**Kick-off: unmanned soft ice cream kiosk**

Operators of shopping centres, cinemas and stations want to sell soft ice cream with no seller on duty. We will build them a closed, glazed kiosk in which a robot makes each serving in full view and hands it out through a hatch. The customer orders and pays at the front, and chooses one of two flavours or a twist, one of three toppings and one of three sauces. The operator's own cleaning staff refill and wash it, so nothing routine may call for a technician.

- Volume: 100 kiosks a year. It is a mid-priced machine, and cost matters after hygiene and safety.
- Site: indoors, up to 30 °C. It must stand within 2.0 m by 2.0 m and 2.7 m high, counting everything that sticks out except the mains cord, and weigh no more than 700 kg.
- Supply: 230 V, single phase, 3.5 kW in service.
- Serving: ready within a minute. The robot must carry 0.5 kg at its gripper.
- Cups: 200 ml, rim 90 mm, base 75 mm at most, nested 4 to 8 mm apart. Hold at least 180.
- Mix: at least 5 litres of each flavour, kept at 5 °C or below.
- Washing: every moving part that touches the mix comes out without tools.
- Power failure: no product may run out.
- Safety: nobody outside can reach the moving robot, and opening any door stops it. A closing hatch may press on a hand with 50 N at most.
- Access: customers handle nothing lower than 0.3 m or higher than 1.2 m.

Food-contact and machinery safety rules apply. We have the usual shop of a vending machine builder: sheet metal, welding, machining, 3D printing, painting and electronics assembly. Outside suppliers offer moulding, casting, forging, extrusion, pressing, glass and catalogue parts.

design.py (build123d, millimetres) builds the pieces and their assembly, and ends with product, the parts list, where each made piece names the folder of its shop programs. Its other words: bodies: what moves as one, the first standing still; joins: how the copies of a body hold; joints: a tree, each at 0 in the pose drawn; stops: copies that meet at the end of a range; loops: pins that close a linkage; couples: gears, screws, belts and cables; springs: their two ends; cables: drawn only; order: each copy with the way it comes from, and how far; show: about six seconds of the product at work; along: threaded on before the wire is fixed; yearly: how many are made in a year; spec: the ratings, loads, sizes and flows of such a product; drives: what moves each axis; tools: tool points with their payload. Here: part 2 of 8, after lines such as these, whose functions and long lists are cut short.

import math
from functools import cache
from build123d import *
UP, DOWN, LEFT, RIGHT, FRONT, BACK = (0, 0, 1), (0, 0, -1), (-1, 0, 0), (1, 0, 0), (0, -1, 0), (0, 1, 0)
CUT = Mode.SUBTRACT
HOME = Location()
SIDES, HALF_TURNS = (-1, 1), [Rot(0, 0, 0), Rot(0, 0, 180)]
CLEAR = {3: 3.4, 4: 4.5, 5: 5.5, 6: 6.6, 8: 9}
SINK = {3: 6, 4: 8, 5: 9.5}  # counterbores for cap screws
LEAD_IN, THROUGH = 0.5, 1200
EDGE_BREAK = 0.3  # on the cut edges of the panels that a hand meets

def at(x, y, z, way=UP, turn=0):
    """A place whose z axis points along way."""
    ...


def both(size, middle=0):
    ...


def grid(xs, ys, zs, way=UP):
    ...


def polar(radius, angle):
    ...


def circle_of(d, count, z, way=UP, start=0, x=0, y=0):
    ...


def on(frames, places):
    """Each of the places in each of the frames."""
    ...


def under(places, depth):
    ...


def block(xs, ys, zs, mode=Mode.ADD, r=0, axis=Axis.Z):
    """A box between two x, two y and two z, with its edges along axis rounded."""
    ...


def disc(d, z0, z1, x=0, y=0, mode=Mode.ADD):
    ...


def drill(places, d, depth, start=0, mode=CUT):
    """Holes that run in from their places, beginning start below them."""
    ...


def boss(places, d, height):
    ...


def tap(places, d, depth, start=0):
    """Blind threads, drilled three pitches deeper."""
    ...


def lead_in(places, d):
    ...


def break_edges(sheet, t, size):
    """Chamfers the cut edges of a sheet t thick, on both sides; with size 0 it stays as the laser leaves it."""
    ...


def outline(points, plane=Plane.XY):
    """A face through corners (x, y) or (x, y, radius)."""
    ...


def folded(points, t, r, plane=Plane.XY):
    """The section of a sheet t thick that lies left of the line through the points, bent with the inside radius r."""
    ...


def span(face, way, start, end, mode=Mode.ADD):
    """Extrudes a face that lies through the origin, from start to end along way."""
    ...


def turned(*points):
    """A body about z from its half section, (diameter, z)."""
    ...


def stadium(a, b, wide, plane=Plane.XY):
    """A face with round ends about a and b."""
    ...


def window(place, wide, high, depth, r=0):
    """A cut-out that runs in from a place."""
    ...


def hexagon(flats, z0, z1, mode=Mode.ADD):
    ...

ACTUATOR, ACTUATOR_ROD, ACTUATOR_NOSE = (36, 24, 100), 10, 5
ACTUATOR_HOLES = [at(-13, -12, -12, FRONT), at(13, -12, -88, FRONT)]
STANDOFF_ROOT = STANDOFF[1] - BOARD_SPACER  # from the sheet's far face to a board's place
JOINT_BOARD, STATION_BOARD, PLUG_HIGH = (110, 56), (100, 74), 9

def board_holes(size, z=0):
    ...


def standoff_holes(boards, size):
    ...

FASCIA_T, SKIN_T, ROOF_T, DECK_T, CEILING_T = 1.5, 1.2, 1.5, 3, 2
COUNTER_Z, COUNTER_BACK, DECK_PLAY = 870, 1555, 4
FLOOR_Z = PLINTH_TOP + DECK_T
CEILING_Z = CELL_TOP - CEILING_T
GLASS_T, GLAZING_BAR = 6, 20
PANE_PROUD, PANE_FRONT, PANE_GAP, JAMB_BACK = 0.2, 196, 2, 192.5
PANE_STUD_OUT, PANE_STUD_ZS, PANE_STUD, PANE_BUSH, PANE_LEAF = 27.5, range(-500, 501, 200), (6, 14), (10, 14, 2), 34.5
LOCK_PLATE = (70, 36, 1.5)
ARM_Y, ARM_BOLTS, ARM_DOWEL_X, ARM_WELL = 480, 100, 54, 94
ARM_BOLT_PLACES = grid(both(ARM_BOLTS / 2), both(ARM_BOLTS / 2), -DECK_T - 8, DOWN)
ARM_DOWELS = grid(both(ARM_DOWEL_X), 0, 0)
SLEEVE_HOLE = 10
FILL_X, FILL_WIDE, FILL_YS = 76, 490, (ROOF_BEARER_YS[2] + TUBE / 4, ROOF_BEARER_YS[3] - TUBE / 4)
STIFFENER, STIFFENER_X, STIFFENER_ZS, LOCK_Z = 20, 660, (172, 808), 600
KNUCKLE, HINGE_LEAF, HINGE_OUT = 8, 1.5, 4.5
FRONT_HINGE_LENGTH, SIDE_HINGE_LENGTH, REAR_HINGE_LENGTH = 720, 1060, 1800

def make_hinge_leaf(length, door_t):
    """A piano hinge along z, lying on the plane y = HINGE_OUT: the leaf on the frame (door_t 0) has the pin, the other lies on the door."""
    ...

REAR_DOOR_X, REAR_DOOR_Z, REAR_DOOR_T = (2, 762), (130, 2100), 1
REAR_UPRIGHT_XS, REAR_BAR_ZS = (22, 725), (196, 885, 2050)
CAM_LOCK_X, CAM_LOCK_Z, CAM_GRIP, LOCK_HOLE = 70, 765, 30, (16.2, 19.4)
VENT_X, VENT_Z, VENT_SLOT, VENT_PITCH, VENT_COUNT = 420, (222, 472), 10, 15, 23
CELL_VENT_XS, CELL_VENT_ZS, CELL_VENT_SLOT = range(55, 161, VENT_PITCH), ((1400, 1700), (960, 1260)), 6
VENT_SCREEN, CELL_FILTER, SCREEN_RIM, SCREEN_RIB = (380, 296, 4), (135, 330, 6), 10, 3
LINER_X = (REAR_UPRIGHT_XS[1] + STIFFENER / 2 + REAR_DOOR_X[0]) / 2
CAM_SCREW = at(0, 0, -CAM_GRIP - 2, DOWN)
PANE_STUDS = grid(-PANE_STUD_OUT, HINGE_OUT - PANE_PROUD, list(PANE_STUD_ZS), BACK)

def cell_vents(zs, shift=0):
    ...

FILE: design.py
@cache
def make_rear_door(edge=EDGE_BREAK):
    with BuildPart() as door:
        block(REAR_DOOR_X, both(REAR_DOOR_T / 2), REAR_DOOR_Z, r=3, axis=Axis.Y)
        with Locations(*grid([VENT_X + VENT_PITCH * (k - (VENT_COUNT - 1) / 2) for k in range(VENT_COUNT)], -REAR_DOOR_T, 0)):
            add(Solid.extrude(stadium(*((0, z) for z in VENT_Z), VENT_SLOT, Plane.XZ), (0, 2 * REAR_DOOR_T, 0)), mode=CUT)
        window(at(CAM_LOCK_X, REAR_DOOR_T / 2, CAM_LOCK_Z, BACK), *LOCK_HOLE, REAR_DOOR_T)
        cell_vents(CELL_VENT_ZS[0])
        break_edges(door, REAR_DOOR_T, edge)
    return door.part


@cache
def make_door_liner():
    with BuildPart() as liner:
        block(both(LINER_X - REAR_DOOR_X[0]), both(0.5), (REAR_BAR_ZS[1] - STIFFENER / 2, CEILING_Z - 3), r=3, axis=Axis.Y)
        cell_vents(CELL_VENT_ZS[1], LINER_X)
    return liner.part


@cache
def make_air_screen(size):
    """A frame with ribs; the gauze or mat that it carries is left off"""
    wide, high, thick = size
    cells = [round(side / 60) for side in (wide, high)]
    pitches = [(side - 2 * SCREEN_RIM + SCREEN_RIB) / count for side, count in zip((wide, high), cells)]
    with BuildPart() as frame:
        with BuildSketch():
            RectangleRounded(wide, high, 4)
            with GridLocations(*pitches, *cells):
                Rectangle(*(pitch - SCREEN_RIB for pitch in pitches), mode=CUT)
        extrude(amount=thick)
    return frame.part


@cache
def make_pane_leaf():
    """The wide leaf of a side hinge, with its welded studs; it lies on the glass, under the front trim."""
    face = HINGE_OUT - PANE_PROUD
    with BuildPart() as leaf:
        add(make_hinge_leaf(SIDE_HINGE_LENGTH, PANE_PROUD))
        block((-PANE_LEAF, -KNUCKLE), (face - HINGE_LEAF, face), both(SIDE_HINGE_LENGTH / 2))
        boss(PANE_STUDS, *PANE_STUD)
    return leaf.part


@cache
def make_pane_bush():
    (d, flange, t), bore = PANE_BUSH, PANE_STUD[0] + 0.3
    with BuildPart() as bush:
        turned((bore, 0.5), (d, 0.5), (d, GLASS_T), (flange, GLASS_T), (flange, GLASS_T + t), (bore, GLASS_T + t))
    return bush.part


@cache
def make_dome_nut():
    """DIN 1587 M6"""
    with BuildPart() as nut:
        hexagon(10, 0, 4.8)
        disc(9.5, 4.8, 12)
        fillet(nut.edges().group_by(Axis.Z)[-1], 4.5)
        drill(at(0, 0, 0, DOWN), 6, 7.2)
    return nut.part


@cache
def make_lock_plate():
    """Bonded inside the pane, it takes the lock's nut and holds the lock by its flats."""
    long, wide, t = LOCK_PLATE
    with BuildPart() as plate:
        block(both(long / 2), both(wide / 2), (-GLASS_T - t, -GLASS_T), r=6)
        window(HOME, *LOCK_HOLE, GLASS_T + t, 1)
    return plate.part


@cache
def make_cam_lock():
    with BuildPart() as lock:
        disc(19, -CAM_GRIP + 0.5, 0)
        for side in SIDES:
            block((side * 8, side * 10), both(10), (-CAM_GRIP, 0), CUT)
        disc(23, 0, 2.5)
        Hole(6.55, THROUGH)
    return lock.part


@cache
def make_lock_plug():
    with BuildPart() as plug:
        disc(13, -CAM_GRIP, 2.5)
        disc(15, 2.6, 3.4)
        disc(13, 2.5, 2.6)
        block(both(4), both(4), (-CAM_GRIP - 1.8, -CAM_GRIP))
        block(both(1), both(4), (-10, 4), CUT)
        drill(CAM_SCREW, 4, 10)
    return plug.part


@cache
def make_cam_tongue():
    with BuildPart() as tongue:
        block(both(9), (9, -45), (-CAM_GRIP - 2, -CAM_GRIP), r=4)
        block(both(4.05), both(4.05), (-CAM_GRIP - 2, -CAM_GRIP), CUT)
    return tongue.part


# ---------------------------------------------------------------- arm; heights count from the counter
HEADING, ELBOW_ANGLE, WRIST_ANGLE = 108, -135, 135
INNER_LINK, OUTER_LINK, FORK_REACH = 300, 200, 100
A1_RANGE, LIFT_RANGE, A3_LIMIT, A4_LIMIT = (90 - 160 - HEADING, 90 + 160 - HEADING), (-65, 225), 140, 170
ARM = Pos(0, ARM_Y, COUNTER_Z)
COLUMN = ARM * Rot(0, 0, HEADING)
FOREARM = COLUMN * Pos(INNER_LINK, 0) * Rot(0, 0, ELBOW_ANGLE)
WRIST = FOREARM * Pos(OUTER_LINK, 0) * Rot(0, 0, WRIST_ANGLE)

# Hollow strain wave units 17 and 14
GEAR_17 = dict(flange=84, pcd=74, screws=12, body=64, below=28.5, out_z=20, length=56.5, bore=19, shaft=24, out=54, out_pcd=40, end=32, end_pcd=25.5)
GEAR_14 = dict(flange=74, pcd=64, screws=8, body=54, below=26, out_z=19, length=52.5, bore=14, shaft=18, out=45, out_pcd=34, end=27, end_pcd=20.5)
GEARS, GEAR_FLANGE, GEAR_RATIO = {17: GEAR_17, 14: GEAR_14}, 7, 50
# Frameless motor 60 x 10 and its ring encoder, which counts turns without power; the arm is zeroed with a gauge plug through the fork into the cup seat
STATOR, STACK, WINDING, AIR_GAP, ROTOR_BORE, ENCODER_RING = 60, 10, 4.5, (41.8, 43), 33, (41, 3.5)
ENCODER_READER, ENCODER_R = (10, 24, 8), 21
READER_HOLES = grid(0, both(8), -2, DOWN)


def gear_input_z(size):
    return GEARS[size]["out_z"] + 1 - GEARS[size]["length"]


def gear_output_holes(size, z=0):
    return circle_of(GEARS[size]["out_pcd"], GEARS[size]["screws"], GEARS[size]["out_z"] + z)


def gear_input_holes(size, z=0):
    return circle_of(GEARS[size]["end_pcd"], 6, gear_input_z(size) - z, DOWN)


@cache
def make_gear_housing(size):
    gear = GEARS[size]
    with BuildPart() as case:
        disc(gear["body"], -gear["below"], gear["out_z"] - 1)
        chamfer(case.edges().filter_by(GeomType.CIRCLE), 0.8)
        disc(gear["flange"], 0, GEAR_FLANGE)
        drill(circle_of(gear["pcd"], gear["screws"], GEAR_FLANGE), 3.5, GEAR_FLANGE)
        disc(gear["out"] + 0.9, 2, gear["out_z"], mode=CUT)
        Hole(gear["shaft"] / 2 + 0.45, THROUGH)
    return case.part


@cache
def make_gear_output(size):
    gear = GEARS[size]
    with BuildPart() as output:
        disc(gear["out"], 2.3, gear["out_z"])
        chamfer(output.edges().filter_by(GeomType.CIRCLE), 0.5)
        drill(gear_output_holes(size), 3, 4.5)
        disc(gear["shaft"] + 5, gear["out_z"] - 1, gear["out_z"], mode=CUT)
        Hole(gear["shaft"] / 2 + 0.45, THROUGH)
    return output.part


@cache
def make_gear_input(size):
    gear = GEARS[size]
    with BuildPart() as shaft:
        disc(gear["shaft"], gear_input_z(size), gear["out_z"] + 1)
        disc(gear["end"], gear_input_z(size), -gear["below"] - 0.4)
        drill(gear_input_holes(size), 3, 4.5)
        Hole(gear["bore"] / 2, THROUGH)
    return shaft.part


@cache
def make_stator():
    with BuildPart() as stator:
        coil = STATOR - 3.6
        turned((AIR_GAP[1], -WINDING), (coil, -WINDING), (coil, 0), (STATOR, 0), (STATOR, STACK), (coil, STACK), (coil, STACK + WINDING + 2.5), (AIR_GAP[1], STACK + WINDING + 2.5))
    return stator.part


@cache
def make_encoder_reader():
    wide, long, high = ENCODER_READER
    with BuildPart() as reader:
        block(both(wide / 2), both(long / 2), (0, high), r=1)
        drill(READER_HOLES, 3, 6, 2)
    return reader.part


# A1: the gear stands on the foot, the motor hangs under the counter
FOOT, FOOT_T = 124, 12
DOWEL_WAY, DOWEL_SLOT = 6.02, [(x, 0) for x in both(1, ARM_DOWEL_X)]
A1_SEAT = Pos(0, 0, FOOT_T)
A1_OUT, A1_IN = FOOT_T + GEAR_17["out_z"], FOOT_T + gear_input_z(17)
HOUSING_D, HOUSING_FLANGE, HOUSING_END, HOUSING_BORE = 70, (90, 8), -54, 57
A1_STACK_Z, A1_HUB = -38, 21
COLLAR_Z, A1_SEAL = (FOOT_T + GEAR_FLANGE, 42), (50, 62, 7)
NECK_D, NECK_Z, NECK_PILOT = 70, (43, 55), (24, 3)
A1_GUARD = (16, 1, -50)
A1_FLANGE_SCREWS = circle_of(GEAR_17["pcd"], 12, 4, DOWN)
HOUSING_SCREWS = circle_of(80, 3, -HOUSING_FLANGE[1], DOWN, 15)
END_COVER_SCREWS = circle_of(63.5, 4, HOUSING_END - 2, DOWN, -90)[:3]
END_GROMMET, END_CABLE = Pos(0, 0, HOUSING_END), Pos(0, -21, HOUSING_END)
A1_OUTPUT_SCREWS = circle_of(GEAR_17["out_pcd"], 12, A1_OUT + 16)
NECK_SCREWS = circle_of(58, 4, NECK_Z[1] + 4.5, UP, 45)
A1_READER = Pos(ENCODER_R, 0, HOUSING_END)
BOARD_TAB_X, BOARD_TAB = -34, (60, 128)
A1_BOARD = at(BOARD_TAB_X + STANDOFF_ROOT, 0, HOUSING_END - 70, RIGHT, 90)


@cache
def make_arm_foot():
    with BuildPart() as foot:
        block(both(FOOT / 2), both(FOOT / 2), (0, FOOT_T), r=10)
        Hole(GEAR_17["body"] / 2 + 0.01, THROUGH)
        lead_in(A1_SEAT, GEAR_17["body"] + 0.02)
        drill(A1_FLANGE_SCREWS, CLEAR[3], FOOT_T)
        drill(A1_FLANGE_SCREWS, SINK[3], 4, -4)
        drill(HOUSING_SCREWS, 4, FOOT_T, HOUSING_FLANGE[1])
        drill(ARM_BOLT_PLACES, 8, FOOT_T, DECK_T + 8)
        drill(ARM_DOWELS[0], DOWEL_WAY, FOOT_T, -FOOT_T)
        lead_in(ARM_DOWELS[0] * Rot(180, 0, 0), DOWEL_WAY)
        span(stadium(*DOWEL_SLOT, DOWEL_WAY), UP, 0, FOOT_T, CUT)
    return foot.part


@cache
def make_motor_housing():
    flange, t = HOUSING_FLANGE
    pilot, seat = GEAR_17["body"] + 0.03, STATOR + 0.04
    with BuildPart() as housing:
        turned((pilot + 1, 0), (flange, 0), (flange, -t), (HOUSING_D, -t), (HOUSING_D, HOUSING_END), (HOUSING_BORE, HOUSING_END), (HOUSING_BORE, A1_STACK_Z), (seat, A1_STACK_Z),
               (seat, -19), (seat + 2, -18), (pilot, -18), (pilot, -LEAD_IN))
        drill(HOUSING_SCREWS, CLEAR[4], t)
        tap(END_COVER_SCREWS, 3, 7, 2)
    return housing.part


@cache
def make_end_cover():
    """Shuts the motor housing, and carries the encoder's reader and, on its tab, the driver board."""
    wide, long = BOARD_TAB
    with BuildPart() as cover:
        disc(HOUSING_D + 2, HOUSING_END - 2, HOUSING_END)
        block((-50, BOARD_TAB_X + 4), both(50), (HOUSING_END - 2, HOUSING_END), CUT)
        span(folded([(0, HOUSING_END), (BOARD_TAB_X, HOUSING_END), (BOARD_TAB_X, HOUSING_END - long)], 2, 2, Plane.XZ), BACK, *both(wide / 2))
        drill(END_COVER_SCREWS + on(A1_READER, READER_HOLES), CLEAR[3], 2)
        drill(END_GROMMET, GROMMET, 2)
        drill(END_CABLE, SLEEVE_HOLE, 2)
        drill(A1_READER, 7, 2)  # the reader's lead leaves straight down
        standoff_holes(A1_BOARD, JOINT_BOARD)
    return cover.part


@cache
def make_base_hub():
    d, pilot = ROTOR_BORE - 0.04, GEAR_17["bore"] - 0.03
    with BuildPart() as hub:
        turned((17, 2), (pilot - 0.6, 2), (pilot, 1.7), (pilot, 0), (d, 0), (d, LEAD_IN - A1_HUB), (d - 1, -A1_HUB), (17, -A1_HUB))
        drill(circle_of(GEAR_17["end_pcd"], 6, 0), CLEAR[3], A1_HUB)
    return hub.part


@cache
def make_base_collar():
    (low, high), pilot = COLLAR_Z, GEAR_17["body"] + 0.06
    with BuildPart() as collar:
        turned((pilot + 1, low), (GEAR_17["flange"], low), (GEAR_17["flange"], high - 4), (GEAR_17["flange"] - 8, high), (A1_SEAL[1] + 1, high), (A1_SEAL[1], high - LEAD_IN),
               (A1_SEAL[1], high - A1_SEAL[2]), (56, high - A1_SEAL[2]), (56, A1_OUT), (pilot, A1_OUT), (pilot, low + LEAD_IN))
        tap(A1_FLANGE_SCREWS, 3, 7, low - 4)
    return collar.part


@cache
def make_neck():
    (low, high), (pilot, rise), bore = NECK_Z, NECK_PILOT, A1_GUARD[0] + 0.05
    with BuildPart() as neck:
        turned((bore, A1_OUT + 8), (bore + 10, A1_OUT + 2), (bore + 10, A1_OUT), (A1_SEAL[0] - 2, A1_OUT), (A1_SEAL[0], A1_OUT + 2), (A1_SEAL[0], low), (NECK_D, low), (NECK_D, high),
               (pilot - 0.03, high), (pilot - 0.03, high + rise - LEAD_IN), (pilot - 1.03, high + rise), (bore, high + rise))
        drill(A1_OUTPUT_SCREWS, CLEAR[3], 16)
        drill(A1_OUTPUT_SCREWS, SINK[3], 10, -10)
        drill(NECK_SCREWS, 5, high - low, 4.5)
    return neck.part


# A2: an extruded column with the rail and the screw before its web and the motor behind
COLUMN_X, COLUMN_Y, COLUMN_R, COLUMN_WALL = (-40, 60), 48, 8, 3
COLUMN_Z, COLUMN_TOP, HEAD_T = (65, 429), 464, 16
HEAD_TOP = COLUMN_Z[1] + HEAD_T
WEB_X, FRONT_SLOT, REAR_SLOT = (10, 16), 32, 29
PORT_XS, PORT_Y, PORT_D = (-34, 54), 42, 9
LINK_Z, LINK_LID_T, LINK_WIDE, LINK_ROOT = (259, 316), 2, 80, 79
# A riser on the carriage sets the link's height: the fork rises to 64 under the nozzles, and sinks to 90 under the sauce spouts
RISE, RISER_T, CABLE_GROOVE = 115, 15, (8, 11, 8)  # the groove's y, width and depth
ROOT_Z, EAR_X = (LINK_Z[0] + LINK_Z[1] + LINK_LID_T) / 2, LINK_ROOT - RISER_T
SLIDE_Z = ROOT_Z - RISE
RAIL_Y, RAIL_LENGTH, RAIL_PITCH, BLOCK_HIGH = 14, 360, 40, 16
SCREW_AT, SERVO_AT, SCREW_LEAD = (36, -23), (-12, 13), 10
CARRIAGE_HIGH, EAR_Y, NUT_D, NUT_FLANGE = 48, (19, 31), 24, (30, 40, 10)
CARRIAGE_Z = both(CARRIAGE_HIGH / 2, SLIDE_Z)
BLOCK_X = WEB_X[1] + BLOCK_HIGH
BELT_Z, PULLEY_D, PULLEY_SCREW_Z = (448.5, 457.5), 20 * 3 / math.pi, 451.5
COVER_WIDE, COVER_FOOT, COVER_T, BADGE_Z, STRIP_WIDE = 72, 83, 2, (330, 382), 35
LOOP_Y, FOOT_SEAT = 38.5, 15.99
RAIL = Location(Plane((WEB_X[1], RAIL_Y, sum(COLUMN_Z) / 2), x_dir=UP, z_dir=RIGHT))
RAIL_SCREWS = grid([RAIL_PITCH * k for k in range(-4, 5)], 0, 5.5)
BLOCK = Location(Plane((WEB_X[1], RAIL_Y, SLIDE_Z), x_dir=UP, z_dir=RIGHT))
BLOCK_HOLES = grid(both(12.5), both(12.5), BLOCK_HIGH)
BLOCK_SCREWS = on(BLOCK, on(BLOCK_HOLES, Pos(0, 0, 6.5)))
NUT_SCREWS = circle_of(32, 4, CARRIAGE_Z[0] - NUT_FLANGE[2], DOWN, 45, *SCREW_AT)
RISER_SCREWS = grid(EAR_X + 8, both(23.5), both(19.5, SLIDE_Z), RIGHT)
RISER_DOWELS = grid(EAR_X, -sum(EAR_Y) / 2, both(8, SLIDE_Z), RIGHT)
LINK_SCREWS, LINK_DOWELS = (on(Pos(RISER_T, 0, RISE), places) for places in (RISER_SCREWS, RISER_DOWELS))
RISER_Z, RISER_WAY = (CARRIAGE_Z[0] - 4, LINK_Z[1] + LINK_LID_T), [(27, SLIDE_Z), (CABLE_GROOVE[0], SLIDE_Z + 10), (CABLE_GROOVE[0], ROOT_Z)]
SOLE_SCREWS, HEAD_SCREWS = grid(PORT_XS, both(PORT_Y), NECK_Z[1] + 4.5, DOWN), grid(PORT_XS, both(PORT_Y), HEAD_TOP - 4.5)
SERVO, SERVO_HOLES = Pos(*SERVO_AT, COLUMN_Z[1]), circle_of(46, 2, 0, UP, 45)
SERVO_SCREWS = on(SERVO * Pos(0, 0, HEAD_T), SERVO_HOLES)
RETAINER_SCREWS = circle_of(29, 3, COLUMN_Z[1] - 2, DOWN, 0, *SCREW_AT)
CAP_SCREWS = [at(-25, -28, COLUMN_TOP - 4), at(42, 26, COLUMN_TOP - 4)]
COVER_SCREWS = grid(COLUMN_X[0] - COVER_T, both(32.5), (COVER_FOOT + 12, COLUMN_Z[1] - 12), LEFT)
STRIP_SCREWS = grid(COLUMN_X[1] + 1, (-8, 8), (COLUMN_Z[0] - 5, COLUMN_Z[1] + 8), RIGHT)
A2_BOARD = at(WEB_X[0], 0, 200, LEFT, -90)
WEB_HOLE = Pos(sum(WEB_X) / 2, LOOP_Y - 1.5, 265) * Rot(0, 0, -15) * at(6, 0, 0, RIGHT)  # drilled through the front slot
BUFFER_AT, BUFFER_D = (46, 12), 12
LOWER_BUFFER, UPPER_BUFFER = CARRIAGE_Z[0] + LIFT_RANGE[0] - COLUMN_Z[0], COLUMN_Z[1] - CARRIAGE_Z[1] - LIFT_RANGE[1]


def column_plan(z0, z1):
    block(COLUMN_X, both(COLUMN_Y), (z0, z1), r=COLUMN_R)


@cache
def make_column_profile():
    with BuildPart() as column:
        column_plan(*COLUMN_Z)
        for xs in ((COLUMN_X[0] + COLUMN_WALL, WEB_X[0]), (WEB_X[1], COLUMN_X[1] - COLUMN_WALL)):
            block(xs, both(COLUMN_Y - COLUMN_WALL), COLUMN_Z, CUT, r=1.5)
        drill(SOLE_SCREWS, PORT_D, COLUMN_Z[1] - COLUMN_Z[0], COLUMN_Z[0] - NECK_Z[1] - 4.5, Mode.ADD)
        block((COLUMN_X[0], 0), both(REAR_SLOT), COLUMN_Z, CUT)
        block((WEB_X[1] + 5, COLUMN_X[1]), both(FRONT_SLOT), COLUMN_Z, CUT)
    return column.part


@cache
def make_column():
    with BuildPart() as column:
        add(make_column_profile())
        tap(SOLE_SCREWS, 4, 12, COLUMN_Z[0] - NECK_Z[1] - 4.5)
        tap(HEAD_SCREWS, 4, 12, HEAD_T - 4.5)
        drill(on(RAIL, RAIL_SCREWS), 3, 6, 5.5)
        drill(on(A2_BOARD, board_holes(JOINT_BOARD)), 3, 6)
        drill(COVER_SCREWS, 3, COLUMN_WALL, COVER_T)
        drill(WEB_HOLE, SLEEVE_HOLE, 12)
    return column.part


@cache
def make_column_sole():
    with BuildPart() as sole:
        column_plan(NECK_Z[1], COLUMN_Z[0])
        Hole(8.5, THROUGH)
        disc(NECK_PILOT[0], NECK_Z[1], NECK_Z[1] + NECK_PILOT[1] + 0.5, mode=CUT)
        lead_in(at(0, 0, NECK_Z[1], DOWN), NECK_PILOT[0])
        drill(at(*SCREW_AT, COLUMN_Z[0]), FOOT_SEAT, 6)
        lead_in(at(*SCREW_AT, COLUMN_Z[0]), FOOT_SEAT)
        for screws, d in ((NECK_SCREWS, 5), (SOLE_SCREWS, 4)):
            drill(screws, CLEAR[d], 6)
            drill(screws, SINK[d], 6, -6)
        tap(STRIP_SCREWS[::2], 3, 6, 1)
    return sole.part


@cache
def make_column_head():
    with BuildPart() as head:
        column_plan(COLUMN_Z[1], HEAD_TOP)
        drill(at(*SERVO_AT, HEAD_TOP), 31, HEAD_T)
        drill(at(*SCREW_AT, HEAD_TOP), 18, HEAD_T)
        drill(at(*SCREW_AT, COLUMN_Z[1], DOWN), 22, 14)
        lead_in(at(*SCREW_AT, COLUMN_Z[1], DOWN), 22)
        drill(HEAD_SCREWS, CLEAR[4], HEAD_T)
        drill(HEAD_SCREWS, SINK[4], 5, -5)
        drill(SERVO_SCREWS, CLEAR[5], HEAD_T)  # wide, to tension the belt
        tap(RETAINER_SCREWS, 3, 7, 2)
        tap(CAP_SCREWS, 3, 7, COLUMN_TOP - 4 - HEAD_TOP)
        tap(STRIP_SCREWS[1::2], 3, 6, 1)
    return head.part


@cache
def make_column_cap():
    with BuildPart() as cap:
        column_plan(HEAD_TOP, COLUMN_TOP)
        fillet(cap.edges().group_by(Axis.Z)[-1], 1.5)
        block((COLUMN_X[0] + 2, COLUMN_X[1] - 2), both(COLUMN_Y - 2), (HEAD_TOP, COLUMN_TOP - 2), CUT, r=COLUMN_R - 2)
        drill(CAP_SCREWS, 11, COLUMN_TOP - 1 - HEAD_TOP, -3, Mode.ADD)
        drill(CAP_SCREWS, 3.6, 20)
        drill(CAP_SCREWS, 6.5, 4, -4)
    return cap.part


@cache
def make_column_cover():
    with BuildPart() as cover:
        block((COLUMN_X[0] - COVER_T, COLUMN_X[0]), both(COVER_WIDE / 2), (COVER_FOOT, COLUMN_TOP), r=2, axis=Axis.X)
        drill(COVER_SCREWS, CLEAR[3], COVER_T)
    return cover.part


@cache
def make_badge_plate():
    with BuildPart() as plate:
        block((COLUMN_X[0] - COVER_T - 1.5, COLUMN_X[0] - COVER_T), both(COVER_WIDE / 2), BADGE_Z, r=2, axis=Axis.X)
    return plate.part


@cache
def make_cover_strip():
    with BuildPart() as strip:
        block((COLUMN_X[1], COLUMN_X[1] + 1), both(STRIP_WIDE / 2), (NECK_Z[1], HEAD_TOP), r=2, axis=Axis.X)
        drill(STRIP_SCREWS, CLEAR[3], 1)
    return strip.part


@cache
def make_bearing_retainer():
    with BuildPart() as plate:
        disc(37, COLUMN_Z[1] - 2, COLUMN_Z[1], *SCREW_AT)
        drill(at(*SCREW_AT, COLUMN_Z[1]), 18, 2)
        drill(RETAINER_SCREWS, CLEAR[3], 2)
    return plate.part


@cache
def make_carriage():
    (x, y), (inner, outer) = SCREW_AT, EAR_Y
    with BuildPart() as carriage:
        span(outline([(x - 16, y - 16, 6), (x + 14.5, y - 16, 3), (x + 16.5, -outer, 5.5), (EAR_X, -outer), (EAR_X, -inner), (x + 16, -inner, 5.5), (x + 16, inner, 5.5), (EAR_X, inner),
                      (EAR_X, outer), (BLOCK_X, outer), (BLOCK_X, y + 15.5, 5.2), (x - 16, y + 15.5, 4)]), UP, *CARRIAGE_Z)
        drill(at(x, y, CARRIAGE_Z[0], DOWN), NUT_D + 0.02, CARRIAGE_HIGH)
        lead_in(at(x, y, CARRIAGE_Z[0], DOWN), NUT_D + 0.02)
        tap(NUT_SCREWS, 4, 8, NUT_FLANGE[2])
        drill(BLOCK_SCREWS, CLEAR[3], 7)
        drill(BLOCK_SCREWS, SINK[3], 30, -30)
        tap(RISER_SCREWS, 4, 9, 8)
        drill(RISER_DOWELS, 4.02, 7)
        drill(RISER_DOWELS, 3.75, 8.5)
        block((BLOCK_X - 1, EAR_X + 1), (inner + 3, outer + 1), both(4.5, SLIDE_Z), CUT)  # the cable's way
    return carriage.part


@cache
def make_riser():
    _, wide, deep = CABLE_GROOVE
    with BuildPart() as riser:
        block((EAR_X, LINK_ROOT), both(LINK_WIDE / 2 - 5), RISER_Z)
        drill(RISER_SCREWS, CLEAR[4], 8)
        drill(RISER_SCREWS, SINK[4], RISER_T, -RISER_T)
        drill(RISER_DOWELS, 3.97, RISER_T, -RISER_T)
        drill(LINK_SCREWS, 4, RISER_T, 8)
        drill(LINK_DOWELS, 4.02, RISER_T)
        for a, b in zip(RISER_WAY, RISER_WAY[1:]):
            span(stadium(a, b, wide, Plane.YZ), RIGHT, EAR_X, EAR_X + deep, CUT)
        drill(LINK_CABLE, SLEEVE_HOLE, RISER_T, -RISER_T)
    return riser.part


@cache
def make_rail():
    """Miniature profile rail 15."""
    with BuildPart() as rail:
        span(outline([(k * y, z) for k in SIDES for y, z in ((7.5, 0), (7.5, 4.5), (6.3, 5.8), (6.3, 6.8), (7.5, 8), (7.5, 10))[::-k]], Plane.YZ), RIGHT, *both(RAIL_LENGTH / 2))
        drill(RAIL_SCREWS, 3.5, 6)
        drill(RAIL_SCREWS, 6, 5, -5)
    return rail.part


@cache
def make_rail_block():
    with BuildPart() as carriage:
        block(both(21.7), both(16), (4, BLOCK_HIGH))
        block(both(29.4), both(15.5), (4, BLOCK_HIGH - 0.6))
        span(outline([(k * y, z) for k in SIDES for y, z in ((7.6, 0), (7.6, 4.6), (6.4, 5.9), (6.4, 6.7), (7.6, 7.9), (7.6, 10.15))[::-k]], Plane.YZ), RIGHT, -30, 30, CUT)
        drill(BLOCK_HOLES, 3, 4)
    return carriage.part


@cache
def make_ball_screw():
    """12 x 10, its ends machined for the bearings, the lock nut and the pulley."""
    low, high = COLUMN_Z
    with BuildPart() as screw:
        turned((0, low - 5), (7.4, low - 5), (8, low - 4.7), (8, low + 1), (10, low + 1), (12, low + 2), (12, high), (8, high), (8, high + 18.5), (6, high + 18.5), (6, high + 31), (0, high + 31))
    return screw.part


@cache
def make_ball_nut():
    flats, d, t = NUT_FLANGE
    with BuildPart() as nut:
        disc(d, -t, 0)
        block(both(flats / 2), both(d), (-t, 0), Mode.INTERSECT)
        disc(NUT_D, 0, 30)
        Hole(6.2, THROUGH)
        drill(circle_of(32, 4, 0, UP, 45), CLEAR[4], t)
    return nut.part


@cache
def make_servo():
    """100 W servo, flange 40 square on a 46 circle, with brake and encoder."""
    with BuildPart() as servo:
        block(both(20), both(20), (-112, 0))
        chamfer(servo.edges().filter_by(Axis.Z), 1.2)
        disc(38, -132, -112)
        disc(30, 0, 2.5)
        drill(SERVO_HOLES, 4, 10)
        drill(at(0, 0, 2.5), 8.1, 22.5)
        drill(HOME, 20.4, 50.2, 19.9)
    return servo.part


@cache
def make_servo_rotor():
    with BuildPart() as rotor:
        disc(8, -20, 25)
        disc(20, -70, -20)
    return rotor.part


@cache
def make_pulley(pitch_d, bore, teeth, hubs=(), screw_z=None, flanged=True):
    """A timing pulley, its teeth between two z, with hubs (diameter, from, to) and a set screw if it has them; drawn smooth"""
    with BuildPart() as pulley:
        disc(pitch_d - 0.7, *teeth)
        for z in (teeth[0] - 0.8, teeth[1]):
            disc(pitch_d + (4 if flanged else -0.7), z, z + 0.8)
        for hub in hubs:
            disc(*hub)
        Hole(bore / 2, THROUGH)
        if screw_z:
            drill(at(pitch_d, 0, screw_z, RIGHT), 3, pitch_d)
    return pulley.part


@cache
def make_belt(small, large, apart, zs, t):
    """An endless belt on two pulleys of those pitch diameters, the first at the origin; its teeth are left off"""
    with BuildPart() as belt:
        for grow, mode in ((t - 0.35, Mode.ADD), (-0.35, CUT)):
            r0, r1 = small / 2 + grow, large / 2 + grow
            lean = 90 + math.degrees(math.asin((r1 - r0) / apart))
            (x0, y0), (x1, y1) = polar(r0, lean), polar(r1, lean)
            loop = Wire([Edge.make_three_point_arc((x0, y0), (-r0, 0), (x0, -y0)), Edge.make_line((x0, -y0), (apart + x1, -y1)),
                         Edge.make_three_point_arc((apart + x1, -y1), (apart + r1, 0), (apart + x1, y1)), Edge.make_line((apart + x1, y1), (x0, y0))])
            span(Face(loop), UP, *zs, mode)
    return belt.part


# A3: the gear hangs upside down in the inner link's barrel, the motor above it
A3_SEAT = at(INNER_LINK, 0, LINK_Z[0], DOWN)
A3_OUT, A3_IN = LINK_Z[0] - GEAR_14["out_z"], LINK_Z[0] - gear_input_z(14)
A3_STACK_Z, A3_HUB_TOP, A3_GUARD = 290, 307, (12, 1, 299)
LINK_FLOOR, LINK_WALL, LINK_ROOM_END, CHANNEL = 3.5, 3, 256, (30, 304)
A3_FLANGE_SCREWS = on(A3_SEAT, circle_of(GEAR_14["pcd"], 8, GEAR_FLANGE))
LID_SCREWS = circle_of(70, 4, LINK_Z[1] + LINK_LID_T, UP, 45, INNER_LINK) + grid(LINK_ROOT + 4, both(34), LINK_Z[1] + LINK_LID_T)
A3_READER = at(INNER_LINK + ENCODER_R, 0, LINK_Z[1], DOWN)
A3_BOARD = Pos(175, 0, LINK_Z[0] + LINK_FLOOR)
LINK_CABLE = at(LINK_ROOT, *RISER_WAY[-1], LEFT)


def link_plan(z0, z1):
    half = LINK_WIDE / 2
    span(outline([(LINK_ROOT, -half, 4), (INNER_LINK, -half), (INNER_LINK, half), (LINK_ROOT, half, 4)]), UP, z0, z1)
    disc(LINK_WIDE, z0, z1, INNER_LINK)


@cache
def make_inner_link():
    low, high = LINK_Z
    with BuildPart() as link:
        link_plan(low, high)
        block((LINK_ROOT + 8, LINK_ROOM_END), both(LINK_WIDE / 2 - LINK_WALL), (low + LINK_FLOOR, high), CUT, r=9.5)
        block((LINK_ROOM_END - 5, INNER_LINK - 20), both(CHANNEL[0] / 2), (CHANNEL[1], high), CUT)
        disc(STATOR + 0.04, A3_STACK_Z, high, INNER_LINK, mode=CUT)
        disc(HOUSING_BORE, A3_STACK_Z - WINDING - 0.5, high, INNER_LINK, mode=CUT)
        disc(GEAR_14["body"] + 0.02, low, high, INNER_LINK, mode=CUT)
        lead_in(A3_SEAT, GEAR_14["body"] + 0.02)
        tap(A3_FLANGE_SCREWS, 3, 7, GEAR_FLANGE)
        tap(LID_SCREWS, 3, 7, LINK_LID_T)
        drill(LINK_SCREWS, CLEAR[4], 8)
        drill(on(LINK_DOWELS, Rot(180, 0, 0)), 3.97, 8.5)
        drill(LINK_CABLE, SLEEVE_HOLE, 10)
        drill(on(A3_BOARD, board_holes(JOINT_BOARD)), 3, LINK_FLOOR)
    return link.part


@cache
def make_link_lid():
    with BuildPart() as lid:
        link_plan(LINK_Z[1], LINK_Z[1] + LINK_LID_T)
        drill(LID_SCREWS + on(A3_READER, READER_HOLES), CLEAR[3], LINK_LID_T)
    return lid.part


@cache
def make_elbow_hub():
    d, pilot, top = ROTOR_BORE - 0.04, GEAR_14["end"] + 0.03, A3_HUB_TOP - A3_IN
    with BuildPart() as hub:
        turned((pilot + 1, -5), (d, -5), (d, top - LEAD_IN), (d - 1, top), (28, top), (28, 4), (GEAR_14["bore"], 4), (GEAR_14["bore"], 0), (pilot, 0), (pilot, LEAD_IN - 5))
        drill(circle_of(GEAR_14["end_pcd"], 6, 4), CLEAR[3], 4)
    return hub.part


# A4: a stepper in the outer link turns the spindle by a belt
OUTER_Z, OUTER_WIDE, OUTER_COVER_T = (199, 248), 62, 2
BELT_ROOM, BELT_ROOM_Z, ELBOW_ROOM_Z, MOTOR_ROOM_Z = 47.4, 211.5, 234, 246
STEPPER_X, STEPPER, WRIST_BELT_Z = 106.3, (42, 34), (201, 207)
WRIST_PULLEYS = (16 * 2 / math.pi, 64 * 2 / math.pi)
WRIST_BEARING, WRIST_SEAT, WRIST_BEARING_ZS = (12, 21, 5), 20.98, (214.5, 235.5)
TOOL_Z, TOOL_FLANGE, TOOL_PCD, TOOL_BORE = 185, 40, 31.5, (20, 4)  # ISO 9409-1-31.5-4-M5
FORK_T, FORK_RING, FORK_MOUTH, FORK_NECK = 4, (84, 98), 79, 30
A3_OUTPUT_SCREWS = circle_of(GEAR_14["out_pcd"], 8, ELBOW_ROOM_Z, DOWN, -ELBOW_ANGLE)
STEPPER_AT = at(STEPPER_X, 0, BELT_ROOM_Z, DOWN)
STEPPER_HOLES = grid(both(15.5), both(15.5), 0)  # NEMA 17
PLATE_SCREWS = grid(both(34, STEPPER_X), both(17), BELT_ROOM_Z - 2, DOWN)
OUTER_COVER_SCREWS = [at(-27, 0, OUTER_Z[0] - OUTER_COVER_T, DOWN), *grid((50, 170), both(27.4), OUTER_Z[0] - OUTER_COVER_T, DOWN)]
TOOL_SCREWS = circle_of(TOOL_PCD, 4, TOOL_Z - FORK_T, DOWN, 45)
TOOL_PIN = at(TOOL_PCD / 2, 0, TOOL_Z - FORK_T, DOWN)
WRIST_RING_Z = WRIST_BELT_Z[1] + 0.8
WRIST_HUBS = ((14.8, WRIST_BELT_Z[0] - 1.1, WRIST_BEARING_ZS[0]), (ROTOR_BORE - 0.04, WRIST_RING_Z, WRIST_RING_Z + ENCODER_RING[1]))

A4_READER = at(OUTER_LINK - ENCODER_R, 0, WRIST_HUBS[1][2] + 1.5 + ENCODER_READER[2], DOWN)
A4_READER_SCREWS = grid(OUTER_LINK - ENCODER_R, both(8), OUTER_Z[1] - 2)
DRIVER, DRIVER_AT = (30, 34, 12), at(39, 0, ELBOW_ROOM_Z, DOWN)
DRIVER_SCREWS = grid(0, both(12), DRIVER[2])


def outer_plan(z0, z1):
    block((0, OUTER_LINK), both(OUTER_WIDE / 2), (z0, z1))
    for x in (0, OUTER_LINK):
        disc(OUTER_WIDE, z0, z1, x)


@cache
def make_outer_link():
    low, high = OUTER_Z
    half = BELT_ROOM / 2
    with BuildPart() as link:
        outer_plan(low, high)
        block((-22, OUTER_LINK + half), both(half), (low, BELT_ROOM_Z), CUT, r=half - 0.5)
        block((-22, STEPPER_X - 42), both(half), (low, ELBOW_ROOM_Z), CUT, r=half - 0.5)
        block(both(28, STEPPER_X), both(half), (low, MOTOR_ROOM_Z), CUT, r=6.5)
        block((40, STEPPER_X), both(7.5), (low, ELBOW_ROOM_Z), CUT)
        block((STEPPER_X + 42, OUTER_LINK - 30), both(half), (low, MOTOR_ROOM_Z), CUT, r=6.5)
        block((STEPPER_X + 50, OUTER_LINK - 13.5), both(15), (low, A4_READER.position.Z), CUT, r=6.5)
        disc(ENCODER_RING[0] + 3, low, WRIST_BEARING_ZS[0] - 1.5, OUTER_LINK, mode=CUT)
        disc(GEAR_14["body"] + 2, A3_OUT, high, mode=CUT)
        disc(A3_GUARD[0] + 0.05, low, high, mode=CUT)
        disc(GEAR_14["shaft"] + 3, A3_OUT - 2, high, mode=CUT)
        drill(A3_OUTPUT_SCREWS, CLEAR[3], 7)
        disc(WRIST_BEARING[1] - 2.5, low, high, OUTER_LINK, mode=CUT)
        disc(WRIST_SEAT, WRIST_BEARING_ZS[0], high, OUTER_LINK, mode=CUT)
        lead_in(at(OUTER_LINK, 0, high), WRIST_SEAT)
        drill(A4_READER_SCREWS, CLEAR[3], OUTER_Z[1] - low)
        drill(A4_READER_SCREWS, 6.5, 2, -2)
        tap(on(DRIVER_AT, DRIVER_SCREWS), 3, 6, DRIVER[2])
        lead_in(at(0, 0, A3_OUT - 2), A3_GUARD[0] + 0.05)
        tap(PLATE_SCREWS, 3, 7, 2)
        tap(OUTER_COVER_SCREWS, 3, 7, OUTER_COVER_T)
    return link.part


@cache
def make_outer_cover():
    with BuildPart() as cover:
        outer_plan(OUTER_Z[0] - OUTER_COVER_T, OUTER_Z[0])
        drill(at(OUTER_LINK, 0, OUTER_Z[0]), TOOL_FLANGE + 1, OUTER_COVER_T)
        drill(OUTER_COVER_SCREWS, CLEAR[3], OUTER_COVER_T)
    return cover.part


@cache
def make_stepper_plate():
    with BuildPart() as plate:
        block(both(41, STEPPER_X), both(22), (BELT_ROOM_Z - 2, BELT_ROOM_Z), r=3)
        drill(at(STEPPER_X, 0, BELT_ROOM_Z), 22.4, 2)
        drill(on(STEPPER_AT, STEPPER_HOLES), CLEAR[3], 2, -2)
        for place in PLATE_SCREWS:  # slots, to tension the belt
            span(stadium(*((x, place.position.Y) for x in both(1.5, place.position.X)), CLEAR[3]), UP, BELT_ROOM_Z - 2, BELT_ROOM_Z, CUT)
    return plate.part


@cache
def make_stepper():
    side, long = STEPPER
    with BuildPart() as motor:
        block(both(side / 2), both(side / 2), (-long, 0))
        chamfer(motor.edges().filter_by(Axis.Z), 3)
        disc(22, 0, 1.6)
        drill(STEPPER_HOLES, 3, 4.5)
        drill(at(0, 0, 1.6), 5.1, 8)
        drill(HOME, 22.4, 12.2, 5.9)
    return motor.part


@cache
def make_stepper_rotor():
    with BuildPart() as rotor:
        disc(5, -6, 11.5)
        disc(22, -18, -6)
    return rotor.part


@cache
def make_stepper_driver():
    long, wide, high = DRIVER
    with BuildPart() as driver:
        block(both(long / 2), both(wide / 2), (0, high), r=2)
        drill(DRIVER_SCREWS, CLEAR[3], high)
    return driver.part


@cache
def make_wrist_spindle():
    d, top = WRIST_BEARING[0] + 0.01, WRIST_BEARING_ZS[1] + WRIST_BEARING[2] - 0.3
    shoulder, face = WRIST_BELT_Z[0] - 1.1, OUTER_Z[0] - 1
    with BuildPart() as spindle:
        turned((0, TOOL_Z + TOOL_BORE[1]), (TOOL_BORE[0], TOOL_Z + TOOL_BORE[1]), (TOOL_BORE[0], TOOL_Z + LEAD_IN), (TOOL_BORE[0] + 1, TOOL_Z), (TOOL_FLANGE, TOOL_Z), (TOOL_FLANGE, face),
               (18, face), (18, shoulder), (d, shoulder), (d, top - LEAD_IN), (d - 1, top), (0, top))
        tap(at(0, 0, top), 5, 10)
        tap(TOOL_SCREWS, 5, 9, FORK_T)
        drill(TOOL_PIN, 4.97, 7.5, FORK_T)
        drill(TOOL_PIN, 4.75, 9, FORK_T)
    return spindle.part


@cache
def make_fork():
    inner, outer = FORK_RING
    with BuildPart() as fork:
        with BuildSketch(Plane.XY.offset(TOOL_Z - FORK_T)) as plan:
            Circle(TOOL_FLANGE / 2 + 2)
            with Locations((FORK_REACH / 2, 0)):
                Rectangle(FORK_REACH, FORK_NECK)
            with Locations((FORK_REACH, 0)):
                Circle(outer / 2)
                Circle(inner / 2, mode=CUT)
                Rectangle(outer, FORK_MOUTH, align=(Align.MIN, Align.CENTER), mode=CUT)
            fillet([v for v in plan.vertices() if abs(abs(v.Y) - FORK_NECK / 2) < 0.01], 8)
            fillet([v for v in plan.vertices() if abs(abs(v.Y) - FORK_MOUTH / 2) < 0.01], 1.5)
        extrude(amount=FORK_T)
        drill(TOOL_SCREWS, CLEAR[5], FORK_T)
        drill(TOOL_PIN, 5.2, FORK_T)
    return fork.part


@cache
def make_v_ring():
    with BuildPart() as ring:
        turned((TOOL_FLANGE - 1.2, 0), (TOOL_FLANGE + 6, 0), (TOOL_FLANGE + 6, 3), (TOOL_FLANGE + 2, 3.5), (TOOL_FLANGE + 9, 5.4), (TOOL_FLANGE + 7, 5.4), (TOOL_FLANGE - 1.2, 3.8))
    return ring.part


@cache
def make_hole_plug():
    with BuildPart() as plug:
        turned((0, 1), (WRIST_BEARING[1] + 3, 1), (WRIST_BEARING[1] + 3, 0), (WRIST_BEARING[1] + 0.7, 0), (WRIST_BEARING[1] + 0.7, -3), (WRIST_BEARING[1] - 0.5, -4), (WRIST_BEARING[1] - 2, -4), (WRIST_BEARING[1] - 2, 0), (0, 0))
    return plug.part


# ---------------------------------------------------------------- freezer; sizes count from its front, on the counter
FREEZER = Pos(FILL_X, 850, COUNTER_Z)
CASE_X, CASE_DEEP, CASE_TOP, CASE_T, CASE_FLANGE = 276.5, 630, 1005.5, 1.5, 28
HEADER_Y, HEADER_Z = -115, 777
DECK_SKIRT, SIDE_SCREWS = 26, [at(side * (CASE_X + CASE_T), 16, z, (side, 0, 0)) for side in SIDES for z in (100, 820)]
DISPLAY, DISPLAY_BODY, DISPLAY_AT = (284, 175, 5), (250, 140, 18), at(0, HEADER_Y, 889.5, FRONT)
DISPLAY_SCREWS = grid(both(133), both(60), -CASE_T, DOWN)
FREEZER_SCREWS = grid(both(200), (16, CASE_DEEP + 14), CASE_T)
DECK_SCREWS = grid(both(200), (HEADER_Y + 16, CASE_DEEP - 16), CASE_TOP + CASE_T)
FREEZER_WELL, WELL_D, CASE_VENT_YS, CASE_VENT_Z = Pos(170, 560), 120, range(300, 571, VENT_PITCH), (200, 340)
VALVE_BOARD, HEADER_GROMMETS = at(-195, CASE_T - STANDOFF_ROOT, 880, FRONT), grid(both(195), 0, 965, FRONT) + grid(195, 0, (915, 885), FRONT)
CUP_EYE = at(165, 0, 137, FRONT)
# Two freezing cylinders, each with its beater; in their places z runs to the rear and y down
BARREL_XS, BARREL_Z, BARREL_D, BARREL_WALL, BARREL_END = both(80), 570, 100, 2, 336
BARRELS = grid(BARREL_XS, 0, BARREL_Z, BACK)
BOSS_T, BOSS_X, BOSS_Z = 8, 200, (462, 700)
# The cylinder's end is a turned cup with a cove; it is butt-welded right through to the tube, and the bore is polished over the seam
BULKHEAD_Y, BULKHEAD_HOLE, SEAL_FACE, END_WALL, END_COVE = (362, 368), 60, 346, 6, 6
# The seal rides on the shaft and comes out with it; what passes it drains from a chamber behind, by a hose, into the drip tray
SHAFT_D, SEAL_LIP, SEAL_FREE, DRIP_ROOM, DRIP_PIPE, DRIP_Y = 25, 46, 20, 44, (8, 1, (-10, 25)), 356.5
SHAFT_WAY, DRIP_AT = SHAFT_D + 2, at(0, BARREL_D / 2 - 0.5, DRIP_Y, BACK)
DRIP_HOLES = grid(BARREL_XS, 0, 49, FRONT)
COIL, COIL_START, SLEEVE = (BARREL_D / 2 + 5.02, 24, 11, 10, 8), 25, (150, 14, 300)  # two tubes a cylinder, wound side by side and flooded with solder: 80 W/K, 1100 W at -20 C
GEAR_MOTOR_AT, GEAR_MOTOR_HOLES, DRIVE_SQUARE = Pos(0, 0, BULKHEAD_Y[1]), grid(both(55), both(55), 0, DOWN), 17
GEAR_MOTOR_BOLTS = on(Pos(0, 0, BULKHEAD_Y[0]), GEAR_MOTOR_HOLES)
BEATER_D, BEATER_WIDE, BEATER_T, BEATER_BORE, BEATER_Y, BAR_R, BAR_D = 84, 38, 6, 18, (71, 324), 33, 14
BEATER_HELIX = (BAR_R - BAR_D / 2 - 2.5, (BEATER_Y[1] - BEATER_Y[0] - 5) / 4, 4, 5)
# The baffle rod plugs by hand into a plain socket that a ring seals; its key lies in a recess of the head, where the pusher keeps it
BAFFLE, BAFFLE_SEAT, BAFFLE_SOCKET, BAFFLE_KEY, KEY_PLAY = (12, 220), 24, 12.1, (32, 22, 5), 0.2
BAFFLE_RING, BAFFLE_GROOVE, BAFFLE_RING_Z = (8.5, 2), (8.9, 2.65), -BOSS_T - 11
KEY_ENDS, KEY_Z = [(x, 0) for x in both((BAFFLE_KEY[0] - BAFFLE_KEY[1]) / 2)], -BOSS_T - BAFFLE_KEY[2] - KEY_PLAY
# A screw that fits the cylinder pushes the product out and is the beater's front bearing; it slips onto two pins
# While the beater runs, the product drives it back onto its shoulder; at rest its seal slides it forward by the float, against the head. The welded stack strays by 1 either way.
BEATER_FLOAT = 1.5
BEATERS = under(BARRELS, BEATER_FLOAT)
PUSHER_D, PUSHER_ROOT, PUSHER_BORE, PUSHER_LEAD, PUSHER_FLIGHT, PUSHER_Y = 95.2, 50, 16, 40, 8, (BEATER_FLOAT - BOSS_T, BEATER_Y[0] - BEATER_T)
PUSHER_START = -PUSHER_LEAD - 2
# Where the flight runs out through the end faces, its feather edges are milled off
PUSHER_TRIM = (16, 3)
PUSHER_TRIMS = [[(*polar(d / 2, 360 * (z - lag - PUSHER_START) / PUSHER_LEAD), z) for d in (PUSHER_ROOT, BARREL_D)] for z, lag in zip(PUSHER_Y, (0, PUSHER_LEAD - PUSHER_FLIGHT))]
PUSHER_PIN, PUSHER_PINS = (6, 30), grid(both(17), 0, BEATER_Y[0])
# The scrapers clip onto the bars and lean ahead, so that the product swings them against the wall
SCRAPER_EYE, SCRAPER_JAW, SCRAPER_ROOT, SCRAPER_TIP = (BAR_D + 0.1, BAR_D + 5), 112, (10, 75), (47.95, 25)
# Each hopper is drawn in one piece, with round corners
HOPPER_WIDE, HOPPER_LONG, HOPPER_Z, HOPPER_T, HOPPER_R, HOPPER_COVE, HOPPER_X, FEED_Y = 220, 360, 840, 1.2, 40, 16, 120, 315
HOPPERS = [Pos(side * HOPPER_X, FEED_Y) * Rot(0, 0, 90 - 90 * side) for side in SIDES]
FEED, FEED_AT, FEED_Z = (20, 2), Pos(BARREL_XS[1] - HOPPER_X, 0), (BARREL_Z + BARREL_D / 2 - BARREL_WALL + 0.1, HOPPER_Z + HOPPER_T)
# A coil at -4 C is soldered round each hopper's wall, and an agitator sweeps the mix along it: 7 l at 3 C give it 60 W, and take in 27 W in a room at 30 C
# The coil's top turn lies above the mix, and takes the heat that comes down the wall from the deck.
COOLER_TUBE, COOLER_Z, COOLER_SLOPE, COOLER_BENDS, COOLER_TAIL = (8, 6), HOPPER_Z + 20, 0.024, 14, 205
COOLER_X, COOLER_Y, COOLER_R = (size + COOLER_TUBE[0] / 2 + 0.03 for size in (HOPPER_WIDE / 2, HOPPER_LONG / 2, HOPPER_R))
COOLER_PLAN = [(COOLER_X, -COOLER_TAIL), *[(x * COOLER_X, y * COOLER_Y) for x, y in ((1, 1), (-1, 1), (-1, -1), (1, -1)) * 4][:COOLER_BENDS], (-COOLER_X, -COOLER_TAIL)]
COOLER = [(*corner, COOLER_Z + COOLER_SLOPE * sum(map(math.dist, COOLER_PLAN[:k], COOLER_PLAN[1:]))) for k, corner in enumerate(COOLER_PLAN)]
AGITATOR_AT, AGITATOR_FLANGE, AGITATOR_POST, AGITATOR_MOTOR, IMPELLER = Pos(0, 90, HOPPER_Z), 40, (24, 30), (50, 70), (110, 4, 18)
# A domed lid drops over each hopper's raised rim
HOPPER_RIM, LID, LID_T, LID_DRAFT, LID_R, LID_ROUND = 8, (HOPPER_WIDE + 13, HOPPER_LONG + 28, 42), 2, 6, 27, 22
LID_Z = CASE_TOP + CASE_T + 0.1  # the trimmed rim lies on its high spots
LEVEL_PROBE, LEVEL_PROBE_AT, FEED_SLEEVE = (12, 0, (-26, 26)), Pos(30, 0, HOPPER_Z), (46, 648)
JACKET, JACKET_Z, PROBE = 20, (HOPPER_Z - 20, CASE_TOP), (6, 0, (0, 20))
# One probe lies under each hopper's floor, which only the mix cools; one under each cylinder's front end, by its ports and inside its insulation
HOPPER_PROBE, BARREL_PROBE = at(0, -100, HOPPER_Z - PROBE[0] / 2, FRONT), at(-PROBE[2][1] / 2, (BARREL_D + PROBE[0]) / 2, 10, RIGHT)
# Each cylinder and each hopper has a solenoid valve of its own; a regulator keeps the hoppers' coolers at -4 C
COOLING_RAIL, COOLING_RAIL_AT, COOLING_SCREWS = (2 * CASE_X, 40, 3), at(0, 253, 200, BACK), grid(both(9), 0, -3, DOWN)
COOLING_VALVES, COOLING_PORT = on(COOLING_RAIL_AT, grid((-140, -70, 70, 140), 0, 0)), (45, 12)
# Each beater motor's lead runs through a power transducer
LOAD_SENSOR, LOAD_SENSORS = (60, 50, 35), on(COOLING_RAIL_AT, grid(both(205), 0, 0))
COOLING_UNITS = [*COOLING_VALVES, COOLING_RAIL_AT, *LOAD_SENSORS]
# The head and its three draw valves
HEAD_X, HEAD_Z, HEAD_FLANGE_Y, VALVE_BLOCK = 176, (480, 660), -31, (125, -100)
HEAD_ROUND, HEAD_PANEL = 3, (170, 100, 1.5, 10)  # the sunk panel in its face: wide, high, deep, corner
VALVE_XS, VALVE_Y, VALVE_D, VALVE_STROKE = (-85, 0, 85), -62, 25, 25
VALVES, STUDS = grid(VALVE_XS, VALVE_Y, 0), grid(both(155), 0, (502, 652), FRONT)
PORT_Z, HEAD_RING, HEAD_GROOVE = 489, (106, 4), (105.6, 116, 3)
# The lower ring of each piston passes its port, whose edge is rounded by hand and drawn sharp
MAIN_PORT_D, MAIN_PORTS = 16, [at(x, VALVE_Y, PORT_Z, (0, -VALVE_Y - BOSS_T, 47)) for x in VALVE_XS[::2]]
TWIST_D, TWIST_PORTS = 11.5, [Location(Plane((0, VALVE_Y, PORT_Z), z_dir=(side * 55, -VALVE_Y - BOSS_T, 59))) for side in SIDES]
PISTON_Z, PISTON_D, PISTON_RING, PISTON_RING_ZS, PISTON_GROOVE = (HEAD_Z[0] - 1, 715), 24.8, (20.5, 2.5), (484, 525), (21, 3.3)
# Lead-ins for the rings (places, bore, length). The pistons go in from above; with its nozzle off, a piston's lower ring can leave the bore below and come back
UPPER_MOUTHS, LOWER_MOUTHS = (grid(VALVE_XS, VALVE_Y, HEAD_Z[1]), VALVE_D, 3), (grid(VALVE_XS, VALVE_Y, HEAD_Z[0], DOWN), VALVE_D, 2)
BAFFLE_MOUTHS = (under(BARRELS, -KEY_Z), BAFFLE_SOCKET, 2)
PISTON_WINDOW, HANDLE_PIN_Z = (10.6, 658, 688), 673.5
DRAW_ROD_Z, T_SLOT = 709, (7, 12, 6.4)  # with its thumb nut eased, the rod's head slips out as the freezer head is drawn off for washing
T_SLOT_Z = DRAW_ROD_Z - T_SLOT[2] / 2
# Each piston sweeps its bore down to a thin star nozzle
NOZZLE, NOZZLE_RING, NOZZLE_SEAT, STAR = (60, 6), (26, 2.5), (31, 2), (6, 6, 13, 1.4)  # the star's points, inner and outer radius, and tips
# The nozzle is a bayonet on two shoulder screws that stay in the head: pressed up against its ring and turned, it goes on and off by hand
NOZZLE_STUD, BAYONET_R, BAYONET_TURN, BAYONET_PLAY = (5, NOZZLE[1], 4, 8, 9, 4), 22.5, 40, 0.4  # shoulder, grip, thread, its length, head, its height
NOZZLE_SCREWS = grid(both(BAYONET_R), 0, HEAD_Z[0] - NOZZLE[1], DOWN)
# With one knurled nut off, the pivot rod pulls out; the handles' forked tails then slip off the pistons' pins, and the pistons lift out
PIVOT, PIVOT_D, HANDLE_T, HANDLE_KNEE, HANDLE_TIP = (-30, 686), 8, 10, (-50, 712), (-80, 826)
HANDLE_TAIL, *HANDLE_SLOT = (tuple(Vector(*PIVOT) + (Vector(0, HANDLE_PIN_Z) - Vector(*PIVOT)).normalized() * far)[:2] for far in (35, 29, 44))
HANDLE_SLOT_WIDE, HANDLE_BORE = 5.3, PIVOT_D + 0.2
CLEVIS, CLEVIS_FLOOR = (28, 16, 696), 668
CLEVIS_SCREW, PIVOT_ROD = at(0, PIVOT[0], CLEVIS_FLOOR), at(0, VALVE_Y + PIVOT[0], PIVOT[1], RIGHT)
PIVOT_SHOULDER, PIVOT_END, PIVOT_RELIEF = VALVE_XS[2] + CLEVIS[0] / 2 + 0.5, (6, 14), (4.4, 2)
PIVOT_NUTS = [at(0, 0, side * PIVOT_SHOULDER, (0, 0, side)) for side in SIDES]
VALVE_ACTUATOR, VALVE_BRACKET = at(0, 0, 860, DOWN, 180), (120, 855, 965, 3)
# A spring shuts each valve when its actuator has no power: 88 N shut, 152 N open
VALVE_SPRING, SPRING_WASHER = dict(wire=2.4, outer=24, active_coils=13, free_length=108, fitted_length=74), (6.4, 25, 1.5)
SPRING_Z = VALVE_ACTUATOR.position.Z - VALVE_SPRING["fitted_length"]
VALVE_NUTS = under(on(VALVES, on(VALVE_ACTUATOR, ACTUATOR_HOLES)), ACTUATOR[1])
TRAY, TRAY_SIZE, TRAY_T, TRAY_DRAIN, DRAIN = FREEZER * Pos(0, VALVE_Y), (400, 120, 38), 1.2, Pos(150, 0), (16, 1, (-40, 1.2))
CONDENSER, CONDENSER_BOLTS = Pos(VENT_X, 1290, FLOOR_Z), grid(both(195), both(200), 2)
FINS, AIR_COLLAR = (170, (142, 222), (20, 330)), 20
WASTE_BOTTLE = (160, 300, 50)
